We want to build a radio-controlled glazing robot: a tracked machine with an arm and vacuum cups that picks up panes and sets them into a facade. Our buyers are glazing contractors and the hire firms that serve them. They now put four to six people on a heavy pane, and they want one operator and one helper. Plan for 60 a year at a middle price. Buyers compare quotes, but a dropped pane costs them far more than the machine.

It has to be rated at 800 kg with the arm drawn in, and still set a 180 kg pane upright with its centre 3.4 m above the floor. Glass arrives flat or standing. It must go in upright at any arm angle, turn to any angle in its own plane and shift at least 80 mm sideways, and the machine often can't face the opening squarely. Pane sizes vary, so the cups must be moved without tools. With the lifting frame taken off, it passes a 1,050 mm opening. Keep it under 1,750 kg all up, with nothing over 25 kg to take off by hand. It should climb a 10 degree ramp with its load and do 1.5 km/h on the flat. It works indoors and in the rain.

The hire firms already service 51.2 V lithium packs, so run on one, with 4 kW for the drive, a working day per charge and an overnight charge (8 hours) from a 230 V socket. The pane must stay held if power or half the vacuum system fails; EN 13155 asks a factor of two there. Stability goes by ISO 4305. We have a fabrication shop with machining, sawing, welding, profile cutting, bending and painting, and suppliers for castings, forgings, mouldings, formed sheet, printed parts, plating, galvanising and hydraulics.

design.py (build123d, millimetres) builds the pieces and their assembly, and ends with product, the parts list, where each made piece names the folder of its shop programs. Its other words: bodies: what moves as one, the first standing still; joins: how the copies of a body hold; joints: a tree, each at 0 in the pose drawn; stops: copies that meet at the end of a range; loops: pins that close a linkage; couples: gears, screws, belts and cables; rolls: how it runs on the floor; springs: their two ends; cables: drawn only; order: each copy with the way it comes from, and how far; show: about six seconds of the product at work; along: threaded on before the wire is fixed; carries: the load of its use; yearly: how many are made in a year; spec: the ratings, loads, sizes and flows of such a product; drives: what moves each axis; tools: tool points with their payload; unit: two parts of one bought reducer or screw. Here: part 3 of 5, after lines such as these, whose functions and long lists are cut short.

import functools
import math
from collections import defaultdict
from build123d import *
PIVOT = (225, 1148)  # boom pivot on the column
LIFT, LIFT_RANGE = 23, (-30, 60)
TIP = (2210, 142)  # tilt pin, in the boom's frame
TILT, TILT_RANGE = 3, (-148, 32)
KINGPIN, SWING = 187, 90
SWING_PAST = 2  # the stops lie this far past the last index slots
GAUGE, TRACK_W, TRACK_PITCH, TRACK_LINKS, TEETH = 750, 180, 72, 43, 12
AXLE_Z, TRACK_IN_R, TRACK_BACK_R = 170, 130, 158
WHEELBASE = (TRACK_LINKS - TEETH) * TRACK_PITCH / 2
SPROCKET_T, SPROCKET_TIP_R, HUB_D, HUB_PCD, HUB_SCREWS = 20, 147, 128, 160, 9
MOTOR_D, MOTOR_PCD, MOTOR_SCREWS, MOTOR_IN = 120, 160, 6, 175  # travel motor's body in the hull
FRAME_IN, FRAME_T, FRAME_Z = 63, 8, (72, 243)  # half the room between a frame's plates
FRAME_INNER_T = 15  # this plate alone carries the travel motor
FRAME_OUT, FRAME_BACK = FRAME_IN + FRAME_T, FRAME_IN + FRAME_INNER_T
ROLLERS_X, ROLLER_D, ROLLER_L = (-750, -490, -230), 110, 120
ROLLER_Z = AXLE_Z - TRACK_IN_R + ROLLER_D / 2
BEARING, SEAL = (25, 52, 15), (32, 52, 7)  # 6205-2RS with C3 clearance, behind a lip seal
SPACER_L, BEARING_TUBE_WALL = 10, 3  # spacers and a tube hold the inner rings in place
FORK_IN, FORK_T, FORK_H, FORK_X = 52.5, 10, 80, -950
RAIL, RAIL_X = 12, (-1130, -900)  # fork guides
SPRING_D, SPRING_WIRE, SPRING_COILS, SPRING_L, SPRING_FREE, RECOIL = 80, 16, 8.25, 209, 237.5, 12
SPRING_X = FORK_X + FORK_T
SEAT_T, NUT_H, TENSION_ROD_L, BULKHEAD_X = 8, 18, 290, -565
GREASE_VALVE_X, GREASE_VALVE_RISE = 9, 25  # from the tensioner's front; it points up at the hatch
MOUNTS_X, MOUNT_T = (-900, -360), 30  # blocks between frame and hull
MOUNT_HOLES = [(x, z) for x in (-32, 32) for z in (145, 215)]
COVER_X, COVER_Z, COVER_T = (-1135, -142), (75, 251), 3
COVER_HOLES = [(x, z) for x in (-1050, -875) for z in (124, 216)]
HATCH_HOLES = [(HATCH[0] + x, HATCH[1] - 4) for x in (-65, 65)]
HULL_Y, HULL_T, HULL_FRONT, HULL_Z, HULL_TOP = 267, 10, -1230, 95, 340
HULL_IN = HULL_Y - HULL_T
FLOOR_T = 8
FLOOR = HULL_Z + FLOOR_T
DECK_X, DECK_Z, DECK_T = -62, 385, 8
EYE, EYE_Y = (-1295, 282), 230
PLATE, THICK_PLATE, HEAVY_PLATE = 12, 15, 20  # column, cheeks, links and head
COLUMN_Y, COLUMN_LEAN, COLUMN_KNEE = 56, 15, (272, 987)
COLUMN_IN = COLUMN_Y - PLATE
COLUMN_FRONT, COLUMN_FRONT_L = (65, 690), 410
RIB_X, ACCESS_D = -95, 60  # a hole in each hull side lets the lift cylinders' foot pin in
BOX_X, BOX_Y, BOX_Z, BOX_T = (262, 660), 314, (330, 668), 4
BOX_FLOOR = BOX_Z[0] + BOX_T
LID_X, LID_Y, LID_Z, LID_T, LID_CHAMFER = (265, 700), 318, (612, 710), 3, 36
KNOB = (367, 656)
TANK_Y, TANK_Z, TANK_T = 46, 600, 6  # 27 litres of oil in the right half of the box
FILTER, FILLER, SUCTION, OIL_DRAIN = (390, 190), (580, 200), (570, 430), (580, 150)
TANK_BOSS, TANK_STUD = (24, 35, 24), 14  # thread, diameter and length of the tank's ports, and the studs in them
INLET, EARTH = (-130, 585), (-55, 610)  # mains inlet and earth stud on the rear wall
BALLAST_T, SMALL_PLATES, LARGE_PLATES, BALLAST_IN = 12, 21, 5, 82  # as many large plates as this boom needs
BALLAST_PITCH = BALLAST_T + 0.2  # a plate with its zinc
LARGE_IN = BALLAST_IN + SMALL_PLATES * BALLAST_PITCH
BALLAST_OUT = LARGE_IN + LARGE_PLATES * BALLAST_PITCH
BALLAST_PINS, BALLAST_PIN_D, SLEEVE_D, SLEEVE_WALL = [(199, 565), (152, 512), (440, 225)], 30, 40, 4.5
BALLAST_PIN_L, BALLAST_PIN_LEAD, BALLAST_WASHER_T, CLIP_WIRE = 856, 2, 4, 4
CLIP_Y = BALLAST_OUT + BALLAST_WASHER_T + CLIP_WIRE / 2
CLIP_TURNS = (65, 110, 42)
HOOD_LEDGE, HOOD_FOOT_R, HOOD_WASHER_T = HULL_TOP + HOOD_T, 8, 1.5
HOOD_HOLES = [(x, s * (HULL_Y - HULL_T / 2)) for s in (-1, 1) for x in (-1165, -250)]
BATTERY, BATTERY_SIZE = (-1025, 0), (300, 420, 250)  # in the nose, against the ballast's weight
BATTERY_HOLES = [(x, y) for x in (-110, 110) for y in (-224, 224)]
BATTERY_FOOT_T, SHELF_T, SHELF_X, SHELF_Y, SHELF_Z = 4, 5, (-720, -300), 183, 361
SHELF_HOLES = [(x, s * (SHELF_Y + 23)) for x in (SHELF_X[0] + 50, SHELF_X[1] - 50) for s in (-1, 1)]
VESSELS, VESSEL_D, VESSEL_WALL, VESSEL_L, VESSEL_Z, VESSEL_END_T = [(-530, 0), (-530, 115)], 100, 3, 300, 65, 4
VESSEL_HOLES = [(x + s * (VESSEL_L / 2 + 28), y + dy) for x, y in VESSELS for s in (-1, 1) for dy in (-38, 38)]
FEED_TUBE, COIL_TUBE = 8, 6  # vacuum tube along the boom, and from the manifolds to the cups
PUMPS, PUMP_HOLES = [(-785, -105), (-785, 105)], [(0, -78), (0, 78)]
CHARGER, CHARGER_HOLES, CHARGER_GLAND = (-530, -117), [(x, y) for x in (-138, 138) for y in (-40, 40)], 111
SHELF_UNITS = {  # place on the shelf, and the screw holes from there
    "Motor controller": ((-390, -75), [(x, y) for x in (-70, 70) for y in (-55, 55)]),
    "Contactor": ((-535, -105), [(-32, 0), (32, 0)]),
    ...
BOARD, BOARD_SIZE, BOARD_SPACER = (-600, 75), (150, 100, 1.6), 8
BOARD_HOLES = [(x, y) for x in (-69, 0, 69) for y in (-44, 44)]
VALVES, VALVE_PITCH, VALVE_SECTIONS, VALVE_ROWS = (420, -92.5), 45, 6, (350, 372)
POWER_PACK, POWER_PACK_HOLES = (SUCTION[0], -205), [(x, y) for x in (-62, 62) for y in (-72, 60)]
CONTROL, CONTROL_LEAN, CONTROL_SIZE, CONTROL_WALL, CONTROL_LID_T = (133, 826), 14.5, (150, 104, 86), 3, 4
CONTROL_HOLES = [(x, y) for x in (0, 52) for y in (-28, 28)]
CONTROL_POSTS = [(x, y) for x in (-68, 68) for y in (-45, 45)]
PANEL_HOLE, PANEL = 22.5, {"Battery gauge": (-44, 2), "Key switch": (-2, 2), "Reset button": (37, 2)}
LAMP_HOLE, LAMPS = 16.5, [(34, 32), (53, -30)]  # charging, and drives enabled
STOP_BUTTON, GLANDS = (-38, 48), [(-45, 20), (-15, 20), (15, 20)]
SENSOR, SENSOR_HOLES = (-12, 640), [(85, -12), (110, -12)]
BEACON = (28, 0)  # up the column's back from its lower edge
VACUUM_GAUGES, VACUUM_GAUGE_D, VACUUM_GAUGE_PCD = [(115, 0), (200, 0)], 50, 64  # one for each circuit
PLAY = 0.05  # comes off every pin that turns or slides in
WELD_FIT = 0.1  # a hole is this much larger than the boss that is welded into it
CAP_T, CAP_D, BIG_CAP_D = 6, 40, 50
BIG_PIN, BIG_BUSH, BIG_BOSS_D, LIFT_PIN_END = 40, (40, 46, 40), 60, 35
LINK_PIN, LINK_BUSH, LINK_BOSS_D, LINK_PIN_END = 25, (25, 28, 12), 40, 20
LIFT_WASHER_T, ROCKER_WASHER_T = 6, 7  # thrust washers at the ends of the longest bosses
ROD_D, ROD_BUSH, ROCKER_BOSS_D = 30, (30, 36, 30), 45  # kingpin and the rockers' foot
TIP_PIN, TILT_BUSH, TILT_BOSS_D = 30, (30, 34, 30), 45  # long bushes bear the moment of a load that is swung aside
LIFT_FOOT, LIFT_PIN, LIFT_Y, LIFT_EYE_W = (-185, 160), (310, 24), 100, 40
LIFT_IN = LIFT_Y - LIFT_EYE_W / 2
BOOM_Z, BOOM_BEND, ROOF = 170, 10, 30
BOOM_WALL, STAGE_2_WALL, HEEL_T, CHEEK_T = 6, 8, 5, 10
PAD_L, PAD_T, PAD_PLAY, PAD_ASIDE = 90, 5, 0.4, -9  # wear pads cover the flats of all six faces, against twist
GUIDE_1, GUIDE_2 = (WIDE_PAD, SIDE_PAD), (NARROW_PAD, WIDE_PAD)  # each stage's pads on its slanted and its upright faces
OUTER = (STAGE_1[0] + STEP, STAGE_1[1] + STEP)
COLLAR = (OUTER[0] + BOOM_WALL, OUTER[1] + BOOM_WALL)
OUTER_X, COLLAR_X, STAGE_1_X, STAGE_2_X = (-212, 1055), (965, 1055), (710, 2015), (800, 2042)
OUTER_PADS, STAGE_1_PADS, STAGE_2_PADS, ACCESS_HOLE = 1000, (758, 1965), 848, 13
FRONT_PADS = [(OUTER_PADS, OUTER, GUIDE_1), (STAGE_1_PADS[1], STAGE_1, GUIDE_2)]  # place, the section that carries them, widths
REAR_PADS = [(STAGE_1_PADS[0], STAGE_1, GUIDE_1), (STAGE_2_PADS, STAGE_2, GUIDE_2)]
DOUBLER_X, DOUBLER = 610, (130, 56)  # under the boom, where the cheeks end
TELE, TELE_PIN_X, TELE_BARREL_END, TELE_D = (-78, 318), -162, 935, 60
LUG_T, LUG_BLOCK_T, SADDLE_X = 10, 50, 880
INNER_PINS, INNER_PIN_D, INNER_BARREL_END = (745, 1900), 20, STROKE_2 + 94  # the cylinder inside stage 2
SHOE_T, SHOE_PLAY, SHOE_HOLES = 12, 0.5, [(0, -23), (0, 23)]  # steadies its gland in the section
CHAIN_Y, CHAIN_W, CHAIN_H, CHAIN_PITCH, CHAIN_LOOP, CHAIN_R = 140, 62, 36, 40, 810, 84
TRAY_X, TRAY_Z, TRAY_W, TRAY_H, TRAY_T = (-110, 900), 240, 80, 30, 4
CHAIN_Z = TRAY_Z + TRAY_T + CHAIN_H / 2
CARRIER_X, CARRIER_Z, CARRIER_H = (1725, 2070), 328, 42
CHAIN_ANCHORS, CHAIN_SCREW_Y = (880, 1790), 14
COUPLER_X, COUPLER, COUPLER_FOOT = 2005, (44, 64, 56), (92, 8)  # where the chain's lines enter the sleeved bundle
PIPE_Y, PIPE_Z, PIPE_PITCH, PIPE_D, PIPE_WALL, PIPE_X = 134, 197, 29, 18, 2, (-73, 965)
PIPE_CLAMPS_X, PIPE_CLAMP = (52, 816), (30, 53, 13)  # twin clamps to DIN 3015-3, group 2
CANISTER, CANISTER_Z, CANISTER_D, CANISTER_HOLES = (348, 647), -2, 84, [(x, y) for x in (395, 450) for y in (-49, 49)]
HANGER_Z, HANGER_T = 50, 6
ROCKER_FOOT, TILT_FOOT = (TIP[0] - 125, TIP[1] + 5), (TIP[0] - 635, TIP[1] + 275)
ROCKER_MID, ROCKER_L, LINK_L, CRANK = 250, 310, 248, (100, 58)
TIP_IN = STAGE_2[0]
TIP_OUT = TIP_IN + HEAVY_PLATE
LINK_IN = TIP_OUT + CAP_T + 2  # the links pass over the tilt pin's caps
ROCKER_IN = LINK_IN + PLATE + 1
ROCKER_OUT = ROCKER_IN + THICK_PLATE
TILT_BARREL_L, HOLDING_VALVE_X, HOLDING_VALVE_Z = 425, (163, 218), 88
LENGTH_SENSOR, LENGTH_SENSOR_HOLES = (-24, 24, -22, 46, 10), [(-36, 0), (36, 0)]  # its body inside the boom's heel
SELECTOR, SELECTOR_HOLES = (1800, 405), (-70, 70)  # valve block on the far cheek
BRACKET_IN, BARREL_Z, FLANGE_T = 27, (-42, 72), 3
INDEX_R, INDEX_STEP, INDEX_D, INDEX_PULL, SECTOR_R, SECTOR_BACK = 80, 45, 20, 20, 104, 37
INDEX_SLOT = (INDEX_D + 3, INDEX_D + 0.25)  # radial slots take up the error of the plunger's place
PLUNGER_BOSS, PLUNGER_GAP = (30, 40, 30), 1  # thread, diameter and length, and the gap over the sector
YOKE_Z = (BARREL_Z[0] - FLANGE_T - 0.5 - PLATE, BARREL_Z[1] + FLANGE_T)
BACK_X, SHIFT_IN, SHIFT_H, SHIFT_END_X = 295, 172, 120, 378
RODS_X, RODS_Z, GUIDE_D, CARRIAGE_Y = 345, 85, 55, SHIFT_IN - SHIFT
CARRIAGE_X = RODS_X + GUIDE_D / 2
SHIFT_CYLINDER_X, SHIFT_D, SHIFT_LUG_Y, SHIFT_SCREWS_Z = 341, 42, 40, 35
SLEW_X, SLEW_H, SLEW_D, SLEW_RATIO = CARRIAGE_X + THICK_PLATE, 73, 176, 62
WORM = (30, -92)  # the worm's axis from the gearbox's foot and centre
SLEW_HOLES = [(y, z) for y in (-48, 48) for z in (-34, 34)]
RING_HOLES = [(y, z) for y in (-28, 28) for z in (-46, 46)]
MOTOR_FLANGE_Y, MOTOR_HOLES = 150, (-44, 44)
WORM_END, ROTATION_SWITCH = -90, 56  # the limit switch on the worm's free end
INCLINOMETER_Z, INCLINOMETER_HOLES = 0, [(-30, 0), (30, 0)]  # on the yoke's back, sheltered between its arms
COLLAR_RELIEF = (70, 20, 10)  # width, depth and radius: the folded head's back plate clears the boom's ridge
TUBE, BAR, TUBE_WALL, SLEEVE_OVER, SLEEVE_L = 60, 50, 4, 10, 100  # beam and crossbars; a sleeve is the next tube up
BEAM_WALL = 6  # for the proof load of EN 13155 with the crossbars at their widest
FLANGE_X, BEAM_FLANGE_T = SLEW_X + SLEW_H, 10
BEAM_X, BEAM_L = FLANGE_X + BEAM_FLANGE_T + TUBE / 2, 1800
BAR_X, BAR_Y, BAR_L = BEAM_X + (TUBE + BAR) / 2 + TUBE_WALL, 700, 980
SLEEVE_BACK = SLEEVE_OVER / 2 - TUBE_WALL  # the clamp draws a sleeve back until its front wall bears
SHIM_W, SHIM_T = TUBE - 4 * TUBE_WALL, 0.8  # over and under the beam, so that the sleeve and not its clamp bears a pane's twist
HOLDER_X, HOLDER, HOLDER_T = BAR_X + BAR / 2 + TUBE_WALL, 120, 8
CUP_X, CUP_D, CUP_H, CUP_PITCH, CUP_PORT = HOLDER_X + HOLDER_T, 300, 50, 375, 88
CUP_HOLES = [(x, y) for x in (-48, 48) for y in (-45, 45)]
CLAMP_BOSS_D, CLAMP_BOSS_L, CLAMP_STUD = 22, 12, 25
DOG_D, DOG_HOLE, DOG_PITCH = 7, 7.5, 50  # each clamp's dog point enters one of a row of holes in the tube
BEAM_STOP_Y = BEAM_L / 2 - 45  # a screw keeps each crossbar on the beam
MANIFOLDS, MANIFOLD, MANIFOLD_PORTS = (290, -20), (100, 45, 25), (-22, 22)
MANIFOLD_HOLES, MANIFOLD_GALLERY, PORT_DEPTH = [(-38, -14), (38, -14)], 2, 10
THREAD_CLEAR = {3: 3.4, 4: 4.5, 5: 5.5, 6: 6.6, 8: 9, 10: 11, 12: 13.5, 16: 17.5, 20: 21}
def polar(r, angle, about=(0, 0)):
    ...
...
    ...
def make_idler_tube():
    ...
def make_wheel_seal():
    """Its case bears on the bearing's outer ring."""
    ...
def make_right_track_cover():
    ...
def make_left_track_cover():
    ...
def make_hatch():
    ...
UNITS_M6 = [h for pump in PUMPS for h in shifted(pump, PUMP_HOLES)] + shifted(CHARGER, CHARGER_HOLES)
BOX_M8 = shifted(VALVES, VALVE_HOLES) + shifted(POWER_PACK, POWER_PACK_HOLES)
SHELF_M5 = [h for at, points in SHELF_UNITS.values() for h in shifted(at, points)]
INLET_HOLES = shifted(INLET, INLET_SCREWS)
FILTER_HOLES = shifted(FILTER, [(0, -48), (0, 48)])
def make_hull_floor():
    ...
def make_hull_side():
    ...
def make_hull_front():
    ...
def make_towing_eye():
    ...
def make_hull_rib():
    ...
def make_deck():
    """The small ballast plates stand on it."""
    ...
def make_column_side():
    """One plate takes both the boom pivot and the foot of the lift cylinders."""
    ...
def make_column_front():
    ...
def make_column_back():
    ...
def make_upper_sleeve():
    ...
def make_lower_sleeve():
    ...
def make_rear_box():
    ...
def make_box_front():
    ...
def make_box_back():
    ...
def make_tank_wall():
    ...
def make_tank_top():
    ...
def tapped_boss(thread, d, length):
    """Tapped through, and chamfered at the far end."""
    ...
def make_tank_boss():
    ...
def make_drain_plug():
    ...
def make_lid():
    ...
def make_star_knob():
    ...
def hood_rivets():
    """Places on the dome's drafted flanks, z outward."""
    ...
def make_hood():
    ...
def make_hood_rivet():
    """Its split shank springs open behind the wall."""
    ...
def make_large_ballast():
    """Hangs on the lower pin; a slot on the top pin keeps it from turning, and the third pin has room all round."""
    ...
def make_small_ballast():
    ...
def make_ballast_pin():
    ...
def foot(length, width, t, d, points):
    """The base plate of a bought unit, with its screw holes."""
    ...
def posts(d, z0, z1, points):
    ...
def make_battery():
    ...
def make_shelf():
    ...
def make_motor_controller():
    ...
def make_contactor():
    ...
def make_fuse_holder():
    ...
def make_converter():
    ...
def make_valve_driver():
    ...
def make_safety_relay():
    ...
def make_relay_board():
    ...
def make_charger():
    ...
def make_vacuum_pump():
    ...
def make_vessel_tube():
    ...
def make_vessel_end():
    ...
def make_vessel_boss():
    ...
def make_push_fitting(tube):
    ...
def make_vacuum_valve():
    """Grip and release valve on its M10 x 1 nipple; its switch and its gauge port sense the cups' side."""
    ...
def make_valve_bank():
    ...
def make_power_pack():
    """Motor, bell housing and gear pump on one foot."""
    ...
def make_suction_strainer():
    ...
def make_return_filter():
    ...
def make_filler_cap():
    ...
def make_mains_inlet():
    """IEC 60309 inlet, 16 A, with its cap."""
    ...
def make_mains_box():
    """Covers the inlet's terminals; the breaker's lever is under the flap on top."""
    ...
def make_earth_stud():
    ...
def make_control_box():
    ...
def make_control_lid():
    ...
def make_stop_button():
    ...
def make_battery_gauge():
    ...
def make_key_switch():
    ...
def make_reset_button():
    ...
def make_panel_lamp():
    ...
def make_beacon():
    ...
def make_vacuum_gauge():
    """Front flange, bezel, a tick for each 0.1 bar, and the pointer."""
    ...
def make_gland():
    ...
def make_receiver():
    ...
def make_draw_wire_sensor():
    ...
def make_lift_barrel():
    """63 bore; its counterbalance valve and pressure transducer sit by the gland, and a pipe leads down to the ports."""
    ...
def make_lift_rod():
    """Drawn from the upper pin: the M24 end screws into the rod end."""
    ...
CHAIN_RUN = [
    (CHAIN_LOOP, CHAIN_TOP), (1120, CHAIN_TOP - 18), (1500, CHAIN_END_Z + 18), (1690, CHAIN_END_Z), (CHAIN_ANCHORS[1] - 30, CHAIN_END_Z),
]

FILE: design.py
def chain_body(pins, anchor):
    """Drag chain links between the pins, and an end bracket that is screwed down at anchor."""
    links = [
        Pos(*((Vector(a) + Vector(b)) / 2)) * Rot(0, 0, math.degrees(math.atan2(b[1] - a[1], b[0] - a[0]))) for a, b in zip(pins, pins[1:])
    ]
    x, z = pins[-1]
    inner, bottom = CHAIN_W / 2 - 5, z - CHAIN_H / 2
    with BuildSketch(Plane.XZ) as cheek:
        with Locations(*links):
            RectangleRounded(CHAIN_PITCH + 16, CHAIN_H, 12)
        add(outline(oblong(x, anchor + 10, bottom, z + 8)))
    with BuildPart() as chain:
        extrude(outline(
            oblong(anchor - 10, anchor + 10, -inner, inner), holes(THREAD_CLEAR[4], [(anchor, -CHAIN_SCREW_Y), (anchor, CHAIN_SCREW_Y)]),
            Plane.XY.offset(bottom),
        ), 4)
        for y in (-inner, CHAIN_W / 2):
            extrude(Pos(0, y, 0) * cheek.sketch, 5, dir=(0, -1, 0))
        with Locations(*[side(0) * link * Pos(0, s * (CHAIN_H / 2 - 2.5)) for link in links for s in (-1, 1)]):
            Box(16, 4, 2 * inner)
        with Locations(*[side(s * CHAIN_W / 2) * Pos(*pin) for pin in pins for s in (-1, 1)]):
            Cylinder(6, 3)
    return chain.part


def make_chain_fixed():
    return chain_body([(CHAIN_LOOP + 10, CHAIN_Z), (CHAIN_LOOP + 10 + CHAIN_PITCH, CHAIN_Z)], CHAIN_ANCHORS[0])


def make_chain_moving():
    centre = (CHAIN_LOOP, CHAIN_Z + CHAIN_R)
    with BuildLine() as path:
        ThreePointArc(polar(CHAIN_R, -96, centre), polar(CHAIN_R, 180, centre), CHAIN_RUN[0])
        Polyline(*CHAIN_RUN)
    count = round(path.wire().length / CHAIN_PITCH)
    pins = [tuple(path.wire() @ (k / count))[:2] for k in range(count + 1)]
    return chain_body(pins if pins[0][0] < pins[-1][0] else pins[::-1], CHAIN_ANCHORS[1])


def make_tip_cheek():
    """Takes the tilt pin and the rockers' boss, and reaches back over stage 1 to the foot of the tilt cylinder."""
    rear = STAGE_1_X[1] + 7
    edge = [(rear + 8, 122, 8), (*TIP, 38), (2205, 240, -55), (2030, 300, 78), (1940, 340, 110), (*TILT_FOOT, 32), (rear - 35, 321, -35)]
    cuts = [
        (*TIP, TIP_PIN), (*TILT_FOOT, TIP_PIN), (*ROCKER_FOOT, ROCKER_BOSS_D + WELD_FIT),
        *holes(6, [(SELECTOR[0] + x, SELECTOR[1]) for x in SELECTOR_HOLES]),
    ]
    with BuildPart() as plate:
        extrude(lobes(edge, cuts), HEAVY_PLATE)
    return plate.part


def make_tip_wall():
    with BuildPart() as plate:
        extrude(outline(oblong(-TIP_IN, TIP_IN, 113, 262), [(0, BOOM_Z + 16, 30)]), HEAVY_PLATE)
    return plate.part


def make_rocker():
    edge = [(0, 0, 26), (ROCKER_MID, 0, 30), (ROCKER_L, 0, 24), (ROCKER_MID, 0, 30)]
    with BuildPart() as plate:
        extrude(lobes(edge, [(0, 0, LINK_PIN), *holes(LINK_PIN_END, [(ROCKER_MID, 0), (ROCKER_L, 0)])]), THICK_PLATE)
    return plate.part


def make_link():
    with BuildPart() as plate:
        extrude(lobes([(0, 0, 26), (LINK_L, 0, 26)], [(0, 0, LINK_PIN_END), (LINK_L, 0, LINK_BUSH[1])]), PLATE)
    return plate.part


# ================================================================ head
def make_bracket_side():
    top, front, step = BARREL_Z[1] - THICK_PLATE, KINGPIN + 8, KINGPIN - SECTOR_BACK
    edge = [(0, 0, 34), (front, BARREL_Z[0]), (front, top), (step, top), (step, top + 11), (*CRANK, 29)]
    with BuildPart() as plate:
        extrude(lobes(edge, [(0, 0, TILT_BOSS_D + WELD_FIT), (*CRANK, LINK_BOSS_D + WELD_FIT)]), PLATE)
    return plate.part


def make_bracket_web():
    """Boxes the bracket behind the kingpin, against the twist of a load that is swung aside."""
    with BuildPart() as plate:
        extrude(outline(oblong(-BRACKET_IN, BRACKET_IN, -30, 62)), PLATE)
    return plate.part


def make_index_sector():
    """A slot every 45 degrees for the plunger; the yoke's back plate meets the rear corner of either ear."""
    past, r = math.radians(SWING_PAST), 4
    ear = r + (BACK_X - KINGPIN - r - (SECTOR_BACK - r) * math.sin(past)) / math.cos(past)
    with BuildPart() as plate:
        with BuildSketch():
            Circle(SECTOR_R)
            with Locations((-SECTOR_R - SECTOR_BACK, 0)):
                Rectangle(2 * SECTOR_R, 2 * SECTOR_R, mode=Mode.SUBTRACT)
            add(outline(oblong(-SECTOR_BACK, 0, -ear, ear, r)))
            Circle(BRACKET_IN + WELD_FIT / 2, mode=Mode.SUBTRACT)
            with PolarLocations(INDEX_R, 2 * SWING // INDEX_STEP + 1, -SWING, 2 * SWING, endpoint=True):
                SlotOverall(*INDEX_SLOT, mode=Mode.SUBTRACT)
        extrude(amount=THICK_PLATE)
    return plate.part


def yoke_arm(cuts):
    reach = BACK_X - KINGPIN
    return lobes([(0, 0, 32), (reach, -62), (reach, 62)], [(0, 0, ROD_D), *cuts])


def make_upper_yoke_arm():
    with BuildPart() as plate:
        extrude(yoke_arm([(INDEX_R, 0, PLUNGER_BOSS[1] + WELD_FIT)]), PLATE)
    return plate.part


def make_lower_yoke_arm():
    with BuildPart() as plate:
        extrude(yoke_arm([]), PLATE)
    return plate.part


def make_plunger_boss():
    return tapped_boss(*PLUNGER_BOSS)


def make_plunger_body():
    with BuildPart() as body:
        extrude(hexagon(36), 36)
        rod(PLUNGER_BOSS[0], (0, 0, 0), (0, 0, -PLUNGER_BOSS[2]))
        bore(INDEX_D, (0, 0, -PLUNGER_BOSS[2]), (0, 0, 36))
        bore(25, (0, 0, 0), (0, 0, INDEX_PULL + 4))
    return body.part


def make_plunger_pin():
    with BuildPart() as pin:
        r, tip = (INDEX_D - PLAY) / 2, -PLUNGER_BOSS[2] - PLUNGER_GAP - THICK_PLATE
        revolve(turned(
            (0, tip), (r - 1.5, tip), (r, tip + 3), (r, 0), (12.4, 0), (12.4, 4), (r, 4), (r, 36), (12, 36), (12, 46), (20, 50), (20, 60, 4),
            (0, 60),
        ))
    return pin.part


def make_shift_back():
    width, depth, r = COLLAR_RELIEF
    edge = both_sides([(0, depth - SHIFT_H, r), (width / 2, -SHIFT_H), (SHIFT_IN, -SHIFT_H), (SHIFT_IN, SHIFT_H)])
    with BuildPart() as plate:
        extrude(outline(edge, holes(6, shifted((0, INCLINOMETER_Z), INCLINOMETER_HOLES))), HEAVY_PLATE)
    return plate.part


def make_inclinometer():
    with BuildPart() as unit:
        foot(76, 40, 5, 6, INCLINOMETER_HOLES)
        block(-21, 21, -20, 20, 5, 24, 4)
    return unit.part


def make_shift_end():
    edge = [(BACK_X, -SHIFT_H, 4), (SHIFT_END_X, -SHIFT_H, 24), (SHIFT_END_X, SHIFT_H, 24), (BACK_X, SHIFT_H, 4)]
    cuts = [
        (RODS_X, -RODS_Z, BIG_PIN), (RODS_X, RODS_Z, BIG_PIN), (SHIFT_CYLINDER_X, 0, SHIFT_D + 0.5),
        *holes(8, [(SHIFT_CYLINDER_X, s * SHIFT_SCREWS_Z) for s in (-1, 1)]),
    ]
    with BuildPart() as plate:
        extrude(outline(edge, cuts), PLATE)
    return plate.part


def make_carriage_plate():
    with BuildPart() as plate:
        extrude(outline(oblong(-CARRIAGE_Y, CARRIAGE_Y, -RODS_Z - 22, RODS_Z + 22, 8), holes(THREAD_CLEAR[10], SLEW_HOLES)), THICK_PLATE)
    return plate.part


def make_carriage_lug():
    with BuildPart() as plate:
        extrude(lobes([(SHIFT_CYLINDER_X, 0, 20), (CARRIAGE_X, -20), (CARRIAGE_X, 20)], [(SHIFT_CYLINDER_X, 0, THREAD_CLEAR[12])]), HEAVY_PLATE)
    return plate.part


def make_slew_housing():
    """Drawn in end view from its foot: x across the head, y up, z forward."""
    z, y = WORM
    with BuildPart() as housing:
        revolve(turned((0, 0), (SLEW_D / 2, 0), (SLEW_D / 2, SLEW_H - 9, 8), (0, SLEW_H - 9)))
        rod(58, (WORM_END, y, z), (MOTOR_FLANGE_Y, y, z))
        extrude(lobes(
            [(y + MOTOR_HOLES[0], z, 11), (y, z, 29.5), (y + MOTOR_HOLES[1], z, 11), (y, z, 29.5)], holes(8, [(y + d, z) for d in MOTOR_HOLES]),
            Plane.YZ.offset(MOTOR_FLANGE_Y),
        ), -14)
        revolve(turned((35, 18), (73, 18), (73, 42), (66, 42), (66, SLEW_H), (35, SLEW_H)), mode=Mode.SUBTRACT)
        bore(40, (-45, y, z), (45, y, z))
        bore(25.05, (WORM_END, y, z), (MOTOR_FLANGE_Y, y, z))
        for at in SLEW_HOLES:
            bore(10, (*at, 0), (*at, 17))
    return housing.part


def make_slew_ring():
    with BuildPart() as wheel:
        revolve(turned((35.05, 18.05), (72.5, 18.05), (72.5, 41.95), (65.5, 41.95), (65.5, SLEW_H), (35.05, SLEW_H)))
        for at in RING_HOLES:
            bore(12, (*at, SLEW_H - 24), (*at, SLEW_H))
    return wheel.part


def make_slew_worm():
    z, y = WORM
    with BuildPart() as worm:
        rod(25, (WORM_END + 0.5, y, z), (MOTOR_FLANGE_Y - 1, y, z))
        rod(12, (WORM_END - 25, y, z), (WORM_END + 0.5, y, z))
        rod(38, (-44.8, y, z), (44.8, y, z))
        block(MOTOR_FLANGE_Y - 30, MOTOR_FLANGE_Y, y - 7, y + 7, z - 7, z + 7, mode=Mode.SUBTRACT)
    return worm.part


def make_rotation_switch():
    """Counts the worm's turns; a cam opens a contact after half a turn of the cup frame either way."""
    (z, y), half = WORM, ROTATION_SWITCH / 2
    with BuildPart() as switch:
        extrude(outline(oblong(y - half, y + half, z - half, z + half, 6), plane=Plane.YZ.offset(WORM_END)), -ROTATION_SWITCH)
        bore(12.05, (WORM_END, y, z), (WORM_END - 26, y, z))
    return switch.part


def make_slew_motor():
    z, y = WORM
    a = MOTOR_FLANGE_Y
    with BuildPart() as motor:
        extrude(lobes(
            [(y + MOTOR_HOLES[0], z, 11), (y, z, 29.5), (y + MOTOR_HOLES[1], z, 11), (y, z, 29.5)],
            holes(THREAD_CLEAR[8], [(y + d, z) for d in MOTOR_HOLES]), Plane.YZ.offset(a),
        ), 10)
        rod(56, (a + 10, y, z), (a + 70, y, z))
        rod(62, (a + 70, y, z), (a + 190, y, z))
        block(a + 190, a + 250, y - 26, y + 26, z - 24, z + 24, 5)
        bore(18.05, (a, y, z), (a + 60, y, z))
        bore(40.5, (a + 60, y, z), (a + 150, y, z))
    return motor.part


def make_slew_motor_shaft():
    z, y = WORM
    a = MOTOR_FLANGE_Y
    with BuildPart() as shaft:
        block(a - 28, a, y - 7, y + 7, z - 7, z + 7)
        rod(18, (a, y, z), (a + 61, y, z))
        rod(40, (a + 60.2, y, z), (a + 149.8, y, z))
    return shaft.part


def make_beam_flange():
    with BuildPart() as plate:
        extrude(disc(146, holes(THREAD_CLEAR[12], RING_HOLES)), BEAM_FLANGE_T)
    return plate.part


def manifold_places():
    """The blue circuit's manifold has its ports upward, and the red one's downward."""
    return [across(BEAM_X + TUBE / 2) * Pos(y, 0, 0) * Rot(0, 0, turn) for y, turn in zip(MANIFOLDS, (0, 180))]


def dog_holes(drawn, steps):
    """Settings on both sides of a tube's middle, so many pitches from the one drawn."""
    return [s * (drawn + k * DOG_PITCH) for s in (-1, 1) for k in steps]

def make_beam():
    with BuildPart() as beam:
        extrude(square_tube(TUBE, Plane.XZ, BEAM_WALL), BEAM_L / 2, both=True)
        for y in (-BEAM_STOP_Y, BEAM_STOP_Y):
            bore(THREAD_CLEAR[8], (0, y, -TUBE / 2), (0, y, TUBE / 2))
        for y in dog_holes(BAR_Y, range(-4, 3)):  # further in, a crossbar's lever would strike the slewing motor
            bore(DOG_HOLE, (-TUBE / 2, y, 0), (BEAM_WALL - TUBE / 2, y, 0))
        for place in manifold_places():
            for hole in MANIFOLD_HOLES:
                at = spot(place, *hole, 0)
                bore(4, (TUBE / 2, at.Y, at.Z), (TUBE / 2 - BEAM_WALL, at.Y, at.Z))
    return beam.part


def make_crossbar():
    with BuildPart() as bar:
        extrude(square_tube(BAR), BAR_L / 2, both=True)
        for z in dog_holes(CUP_PITCH, range(-1, 2)):
            bore(DOG_HOLE, (-BAR / 2, 0, z), (TUBE_WALL - BAR / 2, 0, z))
    return bar.part


def clamp_sleeve(tube):
    size = tube + SLEEVE_OVER
    with BuildPart() as sleeve:
        extrude(square_tube(size), SLEEVE_L / 2, both=True)
        bore(THREAD_CLEAR[10], (-size / 2, 0, 0), (TUBE_WALL - size / 2, 0, 0))
    return sleeve.part


def make_beam_sleeve():
    return clamp_sleeve(TUBE)


def make_cup_sleeve():
    return clamp_sleeve(BAR)


def make_sleeve_shim():
    with BuildPart() as shim:
        extrude(outline(oblong(-SHIM_W / 2, SHIM_W / 2, -SLEEVE_L / 2, SLEEVE_L / 2, 2)), SHIM_T)
    return shim.part


def make_clamp_boss():
    return tapped_boss(10, CLAMP_BOSS_D, CLAMP_BOSS_L)


def make_clamp_lever():
    with BuildPart() as lever:
        rod(10, (0, 0, 0), (0, 0, -CLAMP_STUD))
        rod(DOG_D, (0, 0, -CLAMP_STUD), (0, 0, -CLAMP_STUD - TUBE_WALL - 1))
        revolve(turned((0, 0), (9, 0), (9, 10), (12, 12), (11, 36, 4), (0, 36)))
        extrude(outline([(4, 18), (78, 42, 3), (78, 52, 3), (4, 34)], plane=Plane.XZ), 7, both=True)
    return lever.part


def make_cup_plate():
    with BuildPart() as plate:
        extrude(outline(oblong(-HOLDER / 2, HOLDER / 2, -HOLDER / 2, HOLDER / 2, 12), holes(THREAD_CLEAR[8], CUP_HOLES)), HOLDER_T)
    return plate.part


def make_cup_packer():
    with BuildPart() as plate:
        extrude(outline(oblong(-15, 15, -SLEEVE_L / 2, SLEEVE_L / 2, 3)), TUBE_WALL)
    return plate.part


def make_cup():
    r = CUP_D / 2
    with BuildPart() as cup:
        revolve(turned((0, 12), (r - 38, 12, 30), (r - 6, 30, 14), (r, CUP_H - 2), (r - 2, CUP_H), (r - 22, CUP_H - 14), (0, CUP_H - 14)))
        posts(20, 0, 12, CUP_HOLES)
        for at in CUP_HOLES:
            bore(8, (*at, 0), (*at, 20))
        bore(10, (CUP_PORT, 0, 12), (CUP_PORT, 0, 22))
        bore(5, (CUP_PORT, 0, 22), (CUP_PORT, 0, CUP_H))
    return cup.part


def make_cup_valve():
    with BuildPart() as valve:
        rod(10, (0, 0, 0), (0, 0, -8))
        extrude(hexagon(19), 36)
        rod(12, (0, 0, 36), (0, 0, 46))
        rod(10, (0, 0, 20), (0, 16, 20))
        block(-4, 4, 14, 19, 12, 42, 1.5)
        bore(5, (0, 0, -8), (0, 0, 46))
    return valve.part


def make_tube_plug(tube, wall=TUBE_WALL):
    inner = tube / 2 - wall
    with BuildPart() as plug:
        block(-tube / 2, tube / 2, -tube / 2, tube / 2, 0, 4, 2 * wall)
        extrude(outline(oblong(-inner, inner, -inner, inner, wall), [oblong(3 - inner, inner - 3, 3 - inner, inner - 3, 2)]), -16)
    return plug.part


def make_manifold():
    """One gallery with four M10 x 1 ports."""
    length, width, high = MANIFOLD
    with BuildPart() as manifold:
        block(-length / 2, length / 2, -width / 2, width / 2, 0, high)
        y, z = MANIFOLD_GALLERY, high / 2
        bore(9, (-length / 2, y, z), (length / 2, y, z))
        for s in (-1, 1):
            bore(10, (s * length / 2, y, z), (s * (length / 2 - PORT_DEPTH), y, z))
        for x in MANIFOLD_PORTS:
            bore(9, (x, width / 2, z), (x, y, z))
            bore(10, (x, width / 2, z), (x, width / 2 - PORT_DEPTH, z))
        for at in MANIFOLD_HOLES:
            bore(THREAD_CLEAR[4], (*at, 0), (*at, high))
    return manifold.part


# ================================================================ places
X, Y, Z = Vector(1, 0, 0), Vector(0, 1, 0), Vector(0, 0, 1)
SIDES = (-1, 1)
HUBS = [aim((0, s * GAUGE / 2, AXLE_Z), s * Y, X) for s in SIDES]
ROLLERS = [track * aim((x, 0, ROLLER_Z), Y, X) for track in TRACKS for x in ROLLERS_X]
IDLERS = [track * aim((-WHEELBASE, 0, AXLE_Z), Y, X) for track in TRACKS]
WHEELS = [(place, FRAME_IN) for place in ROLLERS] + [(place, FORK_IN) for place in IDLERS]
BEARINGS = [place * Pos(0, 0, z) for place, gap in WHEELS for z in (SPACER_L - gap, gap - SPACER_L - BEARING[2])]
SEAT_X = SPRING_X + SPRING_L + SEAT_T
WASHER_T, COVER_Y = 2.5, GAUGE / 2 + FRAME_OUT + COVER_T
NUTS_X = (FORK_X - NUT_H, SEAT_X, BULKHEAD_X + FORK_T)  # two hold the spring's preload, and one the tensioner's ram
TENSIONERS = [track * aim((SEAT_X + NUT_H, 0, AXLE_Z), X, s * Y) * Rot(0, 0, s * GREASE_VALVE_RISE) for s, track in zip(SIDES, TRACKS)]
RAILS = [Pos(0, s * (FRAME_IN - RAIL / 2), AXLE_Z + up * (FORK_H / 2 + 0.3 + RAIL / 2)) for s in SIDES for up in SIDES]
FORK_ARMS = [Pos(0, 0, AXLE_Z) * Rot(turn, 0, 0) * Pos(0, 0, -AXLE_Z) * side(-FORK_IN) for turn in (0, 180)]
ROLLER_WASHERS = [aim((x, s * COVER_Y, ROLLER_Z), s * Y, X) for s in SIDES for x in ROLLERS_X]
FRONT_SEATS = [seat for pads in FRONT_PADS for seat in pad_seats(*pads, -BOOM_WALL - PAD_T)]
REAR_SEATS = [seat for pads in REAR_PADS for seat in pad_seats(*pads)]
DOUBLERS = [TUBES * seat for seat, _ in pad_seats(DOUBLER_X, OUTER, GUIDE_1) if seat.position.Z < 0]
NIPPLES = [TUBES * point for point in grease_points(COLLAR)]
HALVES = [TUBES, TUBES * Rot(180, 0, 0)]
SLEW = HEAD * across(SLEW_X)
LIFT_NOW, TILT_NOW = lift_length(LIFT), tilt_length(TILT)
INNER_RAM = TUBES * Pos(INNER_PINS[1], 0, 0) * Rot(0, 0, 180)
SHIFT_RAM = HEAD * Pos(SHIFT_CYLINDER_X, 0, 0) * Rot(0, 0, 90)
PLUNGER = HEAD * Pos(KINGPIN + INDEX_R, 0, BARREL_Z[1] + PLUNGER_GAP + PLUNGER_BOSS[2])
CUPS = [HEAD * across(CUP_X) * Pos(s * BAR_Y, k * CUP_PITCH) * Rot(0, 0, 90 + 90 * s) for s in SIDES for k in (-1, 0, 1)]
CUP_VALVES = [cup * aim((CUP_PORT, 0, 12), -Z, X) for cup in CUPS]
BEAM_SLEEVES = [HEAD * aim((BEAM_X - SLEEVE_BACK, s * BAR_Y, 0), Y, X) for s in SIDES]
SHIMS = [sleeve * aim((SLEEVE_BACK, s * (TUBE / 2 + SLEEVE_BACK), 0), -s * Y, X) for sleeve in BEAM_SLEEVES for s in SIDES]
BEAM_STOPS = [(BEAM_X, s * BEAM_STOP_Y) for s in SIDES]
CUP_SLEEVES = [HEAD * Pos(BAR_X - SLEEVE_BACK, s * BAR_Y, k * CUP_PITCH) for s in SIDES for k in SIDES]
CLAMPS = [(sleeve, TUBE) for sleeve in BEAM_SLEEVES] + [(sleeve, BAR) for sleeve in CUP_SLEEVES]
MANIFOLD_AT = [HEAD * place for place in manifold_places()]
MANIFOLD_FITTINGS = [
    m * port
    for m in MANIFOLD_AT
    for port in (
        *[aim((s * MANIFOLD[0] / 2, MANIFOLD_GALLERY, MANIFOLD[2] / 2), s * X, Y) for s in SIDES],
        *[aim((x, MANIFOLD[1] / 2, MANIFOLD[2] / 2), Y, X) for x in MANIFOLD_PORTS],
    )
]
FEED_FITTINGS, COIL_FITTINGS = MANIFOLD_FITTINGS[::4], [place for k, place in enumerate(MANIFOLD_FITTINGS) if k % 4]
VESSELS_AT = [Pos(x, y, FLOOR) * Rot(0, 0, -90) for x, y in VESSELS]
VESSEL_PORTS = [[vessel * aim((0, s * (VESSEL_L / 2 + VESSEL_END_T), VESSEL_Z), s * Y, -s * X) for vessel in VESSELS_AT] for s in SIDES]
BEACON_AT, GAUGES_AT = BACK_PANEL * Pos(*BEACON), [BACK_PANEL * Pos(*at) for at in VACUUM_GAUGES]
INCLINOMETER_AT = HEAD * aim((BACK_X, 0, INCLINOMETER_Z), -X, Y)
RECEIVER = CONTROLS * Pos(CONTROL_HOLES[-1][0], 0, -2 * COLUMN_Y) * Rot(0, 180, 0)
CONTROL_LID = CONTROLS * Pos(0, 0, CONTROL_SIZE[2])
STOP_AT = CONTROLS * aim((STOP_BUTTON[0], CONTROL_SIZE[1] / 2, STOP_BUTTON[1]), Y, X)
GLANDS_AT = [CONTROLS * aim((x, -CONTROL_SIZE[1] / 2, z), -Y, X) for x, z in GLANDS]
SENSOR_AT = side(-COLUMN_Y) * Pos(*SENSOR)
HEEL_AT = TUBES * aim((OUTER_X[0], 0, 0), -X, -Y)
MAINS_BOX = aim((BOX_X[1] - BOX_T, *INLET), -X, -Y)
EARTH_AT = aim((BOX_X[1] - BOX_T, *EARTH), -X, Y)
TANK_PORTS = [side(TANK_Y) * Pos(*SUCTION), Pos(*FILLER, TANK_Z + TANK_T), aim((*OIL_DRAIN, BOX_FLOOR - TANK_BOSS[2]), -Z, X)]
SELECTOR_AT = BOOM * side(-TIP_OUT) * Pos(*SELECTOR)
COUPLERS = [BOOM * Pos(COUPLER_X, CHAIN_Y, CARRIER_Z + TRAY_T), HEAD * aim((SHIFT_CYLINDER_X, SHIFT_IN + PLATE, 0), Y, -Z)]
BALLAST_ENDS = [aim((x, s * BALLAST_OUT, z), s * Y, X) for s in SIDES for x, z in BALLAST_PINS]


def lateral(frame, point, y=0):
    """A place on a pin's axis, with z across the machine."""
    return frame * aim((point[0], y, point[1]), Y, X)


def ends(place, half):
    """Both ends of something round, z outward."""
    return [place * aim((0, 0, s * half), s * Z, X) for s in SIDES]


def on(frame, z, points):
    return [frame * Pos(x, y, z) for x, y in points]


def under(frame, z, points):
    return [frame * aim((x, y, z), -Z, X) for x, y in points]


PINS = {  # copy: body, place, half its grip
    "Boom pin-1": ("boom", lateral(BOOM, (0, 0)), OUTER[0] + CHEEK_T),
    "Lift pin-1": ("lift barrels", lateral(WORLD, LIFT_FOOT), LIFT_Y + LIFT_EYE_W / 2),
    "Lift pin-2": ("lift rods", lateral(BOOM, LIFT_PIN), LIFT_Y + LIFT_EYE_W / 2),
    "Shift rod-1": ("yoke", lateral(HEAD, (RODS_X, -RODS_Z)), SHIFT_IN + PLATE),
    "Shift rod-2": ("yoke", lateral(HEAD, (RODS_X, RODS_Z)), SHIFT_IN + PLATE),
    "Telescope pin-1": ("boom", lateral(BOOM, (TELE_PIN_X, TELE[1]), -LUG_BLOCK_T / 2), OUTER[0] + LUG_T + LUG_BLOCK_T / 2),
    "Tip pin-1": ("stage 2", lateral(BOOM, TIP), TIP_OUT),
    "Tip pin-2": ("stage 2", lateral(BOOM, TILT_FOOT), TIP_OUT),
    "Rocker foot pin-1": ("rockers", lateral(BOOM, ROCKER_FOOT), ROCKER_OUT),
    "Rocker pin-1": ("rockers", lateral(BOOM, LINK_TOP), ROCKER_OUT),
    "Rocker pin-2": ("rockers", lateral(BOOM, ROD_PIN), ROCKER_OUT),
    "Crank pin-1": ("links", lateral(BOOM, CRANK_PIN), LINK_IN + PLATE),
    "Kingpin-1": ("yoke", HEAD * Pos(KINGPIN, 0, (YOKE_Z[0] + YOKE_Z[1] + PLATE) / 2), (YOKE_Z[1] + PLATE - YOKE_Z[0]) / 2),
}
BIG_PINS = 5  # the first five take the large caps
CAPS = [cap for _, place, half in PINS.values() for cap in ends(place, half)]
PIVOT_BOSS = (lateral(WORLD, PIVOT), OUTER[0] - 0.5)
LIFT_BOSSES = [(lateral(WORLD, LIFT_FOOT), LIFT_IN - LIFT_WASHER_T - 0.5), (lateral(BOOM, LIFT_PIN), LIFT_IN - LIFT_WASHER_T - 0.5)]
ROCKER_BOSS = (lateral(BOOM, ROCKER_FOOT), ROCKER_IN - ROCKER_WASHER_T - 0.5)
LINK_BOSSES = [(lateral(HEAD, (0, 0)), TIP_IN - 0.5), (lateral(HEAD, CRANK), LINK_IN - 0.5)]
GUIDES = [(lateral(HEAD, (RODS_X, s * RODS_Z)), CARRIAGE_Y) for s in SIDES]


def pins(piece):
    return [place for name, (_, place, _) in PINS.items() if name.startswith(piece)]


def pads_of(seats, width):
    return [TUBES * seat for seat, w in seats if w == width]


def stack(start, count):
    """Ballast plates on both sides, from start outward."""
    return [pair(start + (k + 0.5) * BALLAST_PITCH - BALLAST_T / 2, BALLAST_T)[s] for s in (0, 1) for k in range(count)]


def boss_at(bosses):
    return [place * Pos(0, 0, -half) for place, half in bosses]


def bushes_in(bosses, bush):
    return [end * Pos(0, 0, -bush[2]) for place, half in bosses for end in ends(place, half)]


# Travel motors, rollers and frames have hexagon heads on the hull's side, which a spanner reaches on the finished machine
SCREWS = {  # piece: standard, thread, length, places
    "Sprocket screw": ("ISO4762", 10, 35, [p for hub in HUBS for p in on(hub, SPROCKET_T / 2, circle_of(HUB_SCREWS, HUB_PCD, first=10))]),
    "Travel motor screw": ("ISO4017", 10, 30, [p for hub in HUBS for p in under(hub, -FRAME_BACK, circle_of(MOTOR_SCREWS, MOTOR_PCD))]),
    "Inner roller screw": (
        "ISO4017", 10, 30, [hub * aim((x, -s * (ROLLER_Z - AXLE_Z), -FRAME_BACK), -Z, X) for s, hub in zip(SIDES, HUBS) for x in ROLLERS_X],
    ),
    "Outer roller screw": ("ISO7380", 10, 30, [washer * Pos(0, 0, WASHER_T) for washer in ROLLER_WASHERS]),
    "Idler screw": ("ISO10642", 10, 25, [end for idler in IDLERS for end in ends(idler, FORK_IN + FORK_T)]),
    "Cover screw": ("ISO7380", 6, 10, [aim((x, s * COVER_Y, z), s * Y, X) for s in SIDES for x, z in COVER_HOLES]),
    "Hatch screw": ("ISO7380", 6, 10, [aim((x, s * COVER_Y, z), s * Y, X) for s in SIDES for x, z in HATCH_HOLES]),
    "Frame screw": ("ISO4017", 12, 35, [aim((x + dx, s * HULL_IN, z), -s * Y, X) for s in SIDES for x in MOUNTS_X for dx, z in MOUNT_HOLES]),
    "Battery screw": ("ISO4762", 8, 12, on(WORLD, FLOOR + BATTERY_FOOT_T, shifted(BATTERY, BATTERY_HOLES))),
    "Shelf screw": ("ISO4762", 6, 12, on(WORLD, FLOOR + SHELF_T, SHELF_HOLES)),
    "Vessel screw": ("ISO4762", 6, 12, on(WORLD, FLOOR + VESSEL_END_T, VESSEL_HOLES)),
    "Floor unit screw": ("ISO4762", 6, 12, on(WORLD, FLOOR + 5, UNITS_M6)),
    "Shelf unit screw": ("ISO4762", 5, 10, on(WORLD, SHELF_Z + 5, SHELF_M5)),
    "Board screw": ("ISO4762", 3, 14, on(WORLD, SHELF_Z + BOARD_SPACER + BOARD_SIZE[2], shifted(BOARD, BOARD_HOLES))),
    "Power screw": ("ISO4762", 8, 25, on(WORLD, BOX_FLOOR + 8, BOX_M8)),
    "Filter screw": ("ISO4762", 6, 16, on(WORLD, TANK_Z + TANK_T + 8, FILTER_HOLES)),
    "Inlet screw": ("ISO7380", 5, 16, on(across(BOX_X[1]), 5, INLET_HOLES)),
    "Control box screw": ("ISO7380", 5, 12, on(CONTROLS, CONTROL_WALL, CONTROL_HOLES)),
    "Receiver screw": ("ISO7380", 5, 12, on(RECEIVER, 3, CONTROL_HOLES)),
    "Sensor screw": ("ISO7380", 5, 12, on(SENSOR_AT, 3, SENSOR_HOLES)),
    "Length sensor screw": ("ISO7380", 5, 8, on(HEEL_AT, HEEL_T + 3, LENGTH_SENSOR_HOLES)),
    "Hood screw": ("ISO7380", 5, 12, on(WORLD, HOOD_LEDGE + HOOD_WASHER_T, HOOD_HOLES)),
    "Cap screw": ("ISO10642", 8, 20, [cap * Pos(0, 0, CAP_T) for cap in CAPS]),
    "Outer pad screw": ("ISO7380", 6, 16, [TUBES * p for p in pad_screws(OUTER_PADS, COLLAR, GUIDE_1)]),
    "Front pad screw": ("ISO7380", 6, 10, [TUBES * p for p in pad_screws(*FRONT_PADS[1])]),
    "Rear pad screw": ("ISO10642", 5, 10, [TUBES * p for pads in REAR_PADS for p in pad_screws(*pads, PAD_T - 1)]),
    "Shoe screw": ("ISO4762", 5, 20, on(INNER_RAM * across(INNER_BARREL_END), SHOE_T, SHOE_HOLES)),
    "Gauge screw": ("ISO7380", 4, 10, [p for gauge in GAUGES_AT for p in on(gauge, 3, circle_of(3, VACUUM_GAUGE_PCD))]),
    "Inclinometer screw": ("ISO4762", 6, 16, on(INCLINOMETER_AT, 5, INCLINOMETER_HOLES)),
    "Canister screw": ("ISO4762", 6, 12, under(BOOM, HANGER_Z - 6, CANISTER_HOLES)),
    "Pipe clamp screw": ("ISO4762", 8, 40, under(BOOM, PIPE_Z - PIPE_CLAMP[2], [(x, PIPE_Y) for x in PIPE_CLAMPS_X])),
    "Chain screw": (
        "ISO7380", 4, 8,
        [BOOM * Pos(x, CHAIN_Y + s * CHAIN_SCREW_Y, z + TRAY_T + 4) for x, z in zip(CHAIN_ANCHORS, (TRAY_Z, CARRIER_Z)) for s in SIDES],
    ),
    "Coupler screw": ("ISO4762", 8, 20, [p for c in COUPLERS for p in on(c, COUPLER_FOOT[1], [(s * SHIFT_SCREWS_Z, 0) for s in SIDES])]),
    "Selector screw": ("ISO4762", 6, 50, on(SELECTOR_AT, 40, [(x, 0) for x in SELECTOR_HOLES])),
    "Holding valve screw": ("ISO4762", 6, 80, on(TILT_RAM, HOLDING_VALVE_Z + 30, [(x, 0) for x in HOLDING_VALVE_X])),
    "Shift cylinder screw": (
        "ISO4762", 8, 20, [HEAD * aim((SHIFT_CYLINDER_X, -SHIFT_IN - PLATE - 10, s * SHIFT_SCREWS_Z), -Y, X) for s in SIDES],
    ),
    "Gearbox screw": ("ISO4762", 10, 30, under(SLEW, -THICK_PLATE, SLEW_HOLES)),
    "Slew motor screw": ("ISO4762", 8, 20, [SLEW * aim((MOTOR_FLANGE_Y + 10, WORM[1] + d, WORM[0]), X, Y) for d in MOTOR_HOLES]),
    "Beam screw": ("ISO4762", 12, 30, on(SLEW, SLEW_H + BEAM_FLANGE_T, RING_HOLES)),
    "Beam stop screw": ("ISO4762", 8, 70, on(HEAD, TUBE / 2, BEAM_STOPS)),
    "Cup screw": ("ISO4762", 8, 25, [p for cup in CUPS for p in under(cup, -HOLDER_T, CUP_HOLES)]),
    "Manifold screw": ("ISO4762", 4, 30, [p for m in MANIFOLD_AT for p in on(m, MANIFOLD[2], MANIFOLD_HOLES)]),
}


def each(piece, places):
    return [place * piece for place in places]


def screws(name):
    standard, d, length, places = SCREWS[name]
    make = {"ISO4762": make_cap_screw, "ISO4017": make_hex_screw, "ISO7380": make_button_screw, "ISO10642": make_sunk_screw}[standard]
    return each(make(d, length), places)


if __name__ == "__main__":
    assembly = Compound(children=[
        WORLD * make_hull_floor(),  # Hull floor-1
        *each(make_hull_side(), pair(HULL_IN, HULL_T)),  # Hull side
        across(HULL_FRONT) * make_hull_front(),  # Hull front-1
        *each(make_towing_eye(), pair(EYE_Y - PLATE / 2, PLATE)),  # Towing eye
        *each(make_column_side(), pair(COLUMN_IN, PLATE)),  # Column side
        Pos(COLUMN_FRONT[0], 0, COLUMN_FRONT[1]) * Rot(0, COLUMN_LEAN - 90, 0) * Pos(0, 0, -FLOOR_T) * make_column_front(),  # Column front-1
        WORLD * make_column_back(),  # Column back-1
        *each(make_hull_rib(), [Pos(2 * RIB_X + HULL_T, 0, 0) * Rot(0, 0, 180) * across(RIB_X), across(RIB_X)]),  # Hull rib
        *each(make_deck(), [Pos(0, 0, DECK_Z + DECK_T) * Rot(180, 0, 0), Pos(0, 0, DECK_Z)]),  # Deck
        *each(make_pivot_boss(), boss_at([PIVOT_BOSS])),  # Pivot boss
        *each(make_lift_boss(), boss_at(LIFT_BOSSES)),  # Lift boss
        *each(make_bush(BIG_BUSH), bushes_in([PIVOT_BOSS, *LIFT_BOSSES], BIG_BUSH)),  # Boom bush
        *each(make_ring(BIG_PIN + 0.2, BIG_BOSS_D, LIFT_WASHER_T), [end for boss in LIFT_BOSSES for end in ends(*boss)]),  # Lift washer
        *each(make_upper_sleeve(), [lateral(WORLD, at) for at in BALLAST_PINS[:2]]),  # Upper sleeve
        lateral(WORLD, BALLAST_PINS[2]) * make_lower_sleeve(),  # Lower sleeve-1
        WORLD * make_rear_box(),  # Rear box-1
        across(BOX_X[0]) * make_box_front(),  # Box front-1
        across(BOX_X[1] - BOX_T) * make_box_back(),  # Box back-1
        side(TANK_Y + TANK_T) * make_tank_wall(),  # Tank wall-1
        Pos(0, 0, TANK_Z) * make_tank_top(),  # Tank top-1
        *each(make_tank_boss(), [port * Rot(180, 0, 0) for port in TANK_PORTS]),  # Tank boss
        *each(make_nut(8, 14, 6.5), [aim((KNOB[0], s * (BOX_Y - BOX_T), KNOB[1]), -s * Y, X) for s in SIDES]),  # Knob nut
        EARTH_AT * make_earth_stud(),  # Earth stud-1
        EARTH_AT * Pos(0, 0, 3) * make_lock_nut(6, 10, 5.2),  # Earth nut-1
        WORLD * make_lid(),  # Lid-1
        *each(make_star_knob(), ends(lateral(WORLD, KNOB), LID_Y)),  # Star knob
        WORLD * make_hood(),  # Hood-1
        *each(make_ring(5.3, 11, HOOD_WASHER_T), on(WORLD, HOOD_LEDGE, HOOD_HOLES)),  # Hood washer
        *each(make_hood_rivet(), hood_rivets()),  # Hood rivet
        *each(make_small_ballast(), stack(BALLAST_IN, SMALL_PLATES)),  # Small ballast
        *each(make_large_ballast(), stack(LARGE_IN, LARGE_PLATES)),  # Large ballast
        *each(make_ballast_pin(), [lateral(WORLD, at) * Rot(0, 0, -turn) for at, turn in zip(BALLAST_PINS, CLIP_TURNS)]),  # Ballast pin
        *each(make_ring(31, 56, BALLAST_WASHER_T), BALLAST_ENDS),  # Ballast washer
        *each(make_r_clip(), [lateral(WORLD, at, s * CLIP_Y) * Rot(0, 0, -turn) for s in SIDES for at, turn in zip(BALLAST_PINS, CLIP_TURNS)]),  # R-clip
        *each(make_track(), [track * side(0) * Pos(0, AXLE_Z) for track in TRACKS]),  # Track
        *each(make_frame_inner(), [track * pair(FRAME_IN, FRAME_INNER_T)[1 - k] for k, track in enumerate(TRACKS)]),  # Frame inner
        *each(make_frame_outer(), [track * pair(FRAME_IN, FRAME_T)[k] for k, track in enumerate(TRACKS)]),  # Frame outer
        *each(make_frame_top(), [track * Pos(0, 0, FRAME_Z[1] - FRAME_T) for track in TRACKS]),  # Frame top
        *each(make_frame_bulkhead(), [track * across(BULKHEAD_X) for track in TRACKS]),  # Frame bulkhead
        *each(make_track_skid(), [track * side(PLATE / 2) for track in TRACKS]),  # Track skid
        *each(make_fork_rail(), [track * rail for track in TRACKS for rail in RAILS]),  # Fork rail
        *each(make_frame_mount(), [Pos(x, 0, 0) * place for place in pair(HULL_Y, MOUNT_T) for x in MOUNTS_X]),  # Frame mount
        TRACKS[0] * make_left_track_cover(),  # Left track cover-1
        TRACKS[1] * make_right_track_cover(),  # Right track cover-1
        *each(make_hatch(), pair(GAUGE / 2 + FRAME_OUT, COVER_T)),  # Hatch
        *each(make_travel_motor(), HUBS),  # Travel motor
        *each(make_travel_hub(), HUBS),  # Travel hub
        *each(make_sprocket(), [hub * Pos(0, 0, -SPROCKET_T / 2) for hub in HUBS]),  # Sprocket
        *each(make_roller(), ROLLERS),  # Roller
        *each(make_roller_axle(), ROLLERS),  # Roller axle
        *each(make_ring(10.5, 30, WASHER_T), ROLLER_WASHERS),  # Roller washer
        *each(make_idler_hub(), IDLERS),  # Idler hub
        *each(make_idler_disc(), [idler * Pos(0, 0, -SPROCKET_T / 2) for idler in IDLERS]),  # Idler disc
        *each(make_idler_axle(), IDLERS),  # Idler axle
        *each(make_ring(34.2, *BEARING[1:]), BEARINGS),  # Bearing outer ring
        *each(make_ring(BEARING[0], 33.6, BEARING[2]), BEARINGS),  # Bearing inner ring
        *each(make_axle_spacer(), [place * Pos(0, 0, z) for place, gap in WHEELS for z in (-gap, gap - SPACER_L)]),  # Axle spacer
        *each(make_roller_tube(), ROLLERS),  # Roller tube
        *each(make_idler_tube(), IDLERS),  # Idler tube
        *each(make_wheel_seal(), [end for place, gap in WHEELS for end in ends(place, gap - SPACER_L)]),  # Wheel seal
        *each(make_fork_arm(), [track * arm for track in TRACKS for arm in FORK_ARMS]),  # Fork arm
        *each(make_fork_bridge(), [track * across(FORK_X) for track in TRACKS]),  # Fork bridge
        *each(make_track_spring(), [track * aim((SPRING_X, 0, AXLE_Z), X, Y) for track in TRACKS]),  # Track spring

        *each(make_spring_seat(), [track * aim((SEAT_X, 0, AXLE_Z), -X, Y) for track in TRACKS]),  # Spring seat
        *each(make_threaded_rod(), [track * aim((FORK_X - NUT_H - 4, 0, AXLE_Z), -X, Y) for track in TRACKS]),  # Tension rod
        *each(make_nut(20, 30, NUT_H), [track * aim((x, 0, AXLE_Z), X, Y) for track in TRACKS for x in NUTS_X]),  # Tension nut
        *each(make_track_tensioner(), TENSIONERS),  # Track tensioner
        Pos(*BATTERY, FLOOR) * make_battery(),  # Battery-1
        WORLD * make_shelf(),  # Shelf-1
        Pos(*SHELF_UNITS["Motor controller"][0], SHELF_Z) * make_motor_controller(),  # Motor controller-1
        Pos(*SHELF_UNITS["Contactor"][0], SHELF_Z) * make_contactor(),  # Contactor-1
        Pos(*SHELF_UNITS["Main fuse"][0], SHELF_Z) * make_fuse_holder(),  # Main fuse-1
        Pos(*SHELF_UNITS["Converter fuse"][0], SHELF_Z) * make_fuse_holder(),  # Converter fuse-1
        Pos(*SHELF_UNITS["Converter"][0], SHELF_Z) * make_converter(),  # Converter-1
        Pos(*SHELF_UNITS["Valve driver"][0], SHELF_Z) * make_valve_driver(),  # Valve driver-1
        Pos(*SHELF_UNITS["Safety relay"][0], SHELF_Z) * make_safety_relay(),  # Safety relay-1
        *each(make_ring(3.2, 6, BOARD_SPACER), on(WORLD, SHELF_Z, shifted(BOARD, BOARD_HOLES))),  # Board spacer
        Pos(*BOARD, SHELF_Z + BOARD_SPACER) * make_relay_board(),  # Relay board-1
        Pos(*CHARGER, FLOOR) * make_charger(),  # Charger-1
        *each(make_vacuum_pump(), on(WORLD, FLOOR, PUMPS)),  # Vacuum pump
        *each(make_vessel_tube(), [lateral(vessel, (0, VESSEL_Z)) for vessel in VESSELS_AT]),  # Vessel tube
        *each(make_vessel_end(), [vessel * Pos(0, s * VESSEL_L / 2) * Rot(0, 0, 90 - 90 * s) for vessel in VESSELS_AT for s in SIDES]),  # Vessel end
        *each(make_vessel_boss(), [port * Rot(180, 0, 0) for ports in zip(*VESSEL_PORTS) for port in ports]),  # Vessel boss
        *each(make_push_fitting(FEED_TUBE), VESSEL_PORTS[0] + FEED_FITTINGS),  # Push fitting
        *each(make_push_fitting(COIL_TUBE), COIL_FITTINGS),  # Coil fitting
        *each(make_vacuum_valve(), VESSEL_PORTS[1]),  # Vacuum valve
        Pos(*VALVES, BOX_FLOOR) * make_valve_bank(),  # Valve bank-1
        Pos(*POWER_PACK, BOX_FLOOR) * make_power_pack(),  # Power pack-1
        *each(make_lock_nut(8, 13, 6.8), under(WORLD, BOX_Z[0], BOX_M8)),  # Power nut
        TANK_PORTS[0] * make_suction_strainer(),  # Suction strainer-1
        Pos(*FILTER, TANK_Z + TANK_T) * make_return_filter(),  # Return filter-1
        TANK_PORTS[1] * make_filler_cap(),  # Filler cap-1
        TANK_PORTS[2] * make_drain_plug(),  # Drain plug-1
        across(BOX_X[1]) * Pos(*INLET) * make_mains_inlet(),  # Mains inlet-1
        MAINS_BOX * make_mains_box(),  # Mains box-1
        CONTROLS * make_control_box(),  # Control box-1
        CONTROL_LID * make_control_lid(),  # Control lid-1
        *each(make_tapping_screw(), on(CONTROL_LID, CONTROL_LID_T, CONTROL_POSTS)),  # Lid screw
        STOP_AT * make_stop_button(),  # Stop button-1
        CONTROL_LID * Pos(*PANEL["Battery gauge"], CONTROL_LID_T) * make_battery_gauge(),  # Battery gauge-1
        CONTROL_LID * Pos(*PANEL["Key switch"], CONTROL_LID_T) * make_key_switch(),  # Key switch-1
        CONTROL_LID * Pos(*PANEL["Reset button"], CONTROL_LID_T) * make_reset_button(),  # Reset button-1
        *each(make_nut(22, 27, 6), [*under(CONTROL_LID, 0, PANEL.values()), *under(STOP_AT, -CONTROL_WALL, [(0, 0)])]),  # Panel nut
        *each(make_panel_lamp(), on(CONTROL_LID, CONTROL_LID_T, LAMPS)),  # Panel lamp
        *each(make_nut(16, 19, 3), under(CONTROL_LID, 0, LAMPS)),  # Lamp nut
        BEACON_AT * make_beacon(),  # Beacon-1
        *each(make_nut(22, 27, 6), under(BEACON_AT, -FLOOR_T, [(0, 0)])),  # Panel nut
        *each(make_vacuum_gauge(), GAUGES_AT),  # Vacuum gauge
        *each(make_gland(), GLANDS_AT),  # Gland
        *each(make_nut(16, 20, 4), [gland * aim((0, 0, -CONTROL_WALL), -Z, X) for gland in GLANDS_AT]),  # Gland nut
        RECEIVER * make_receiver(),  # Receiver-1
        SENSOR_AT * make_draw_wire_sensor(),  # Draw-wire sensor-1
        *each(make_lift_barrel(), [LIFT_RAM * Pos(0, s * LIFT_Y, 0) for s in SIDES]),  # Lift barrel
        *each(make_lift_rod(), [LIFT_RAM * Pos(LIFT_NOW, s * LIFT_Y, 0) for s in SIDES]),  # Lift rod
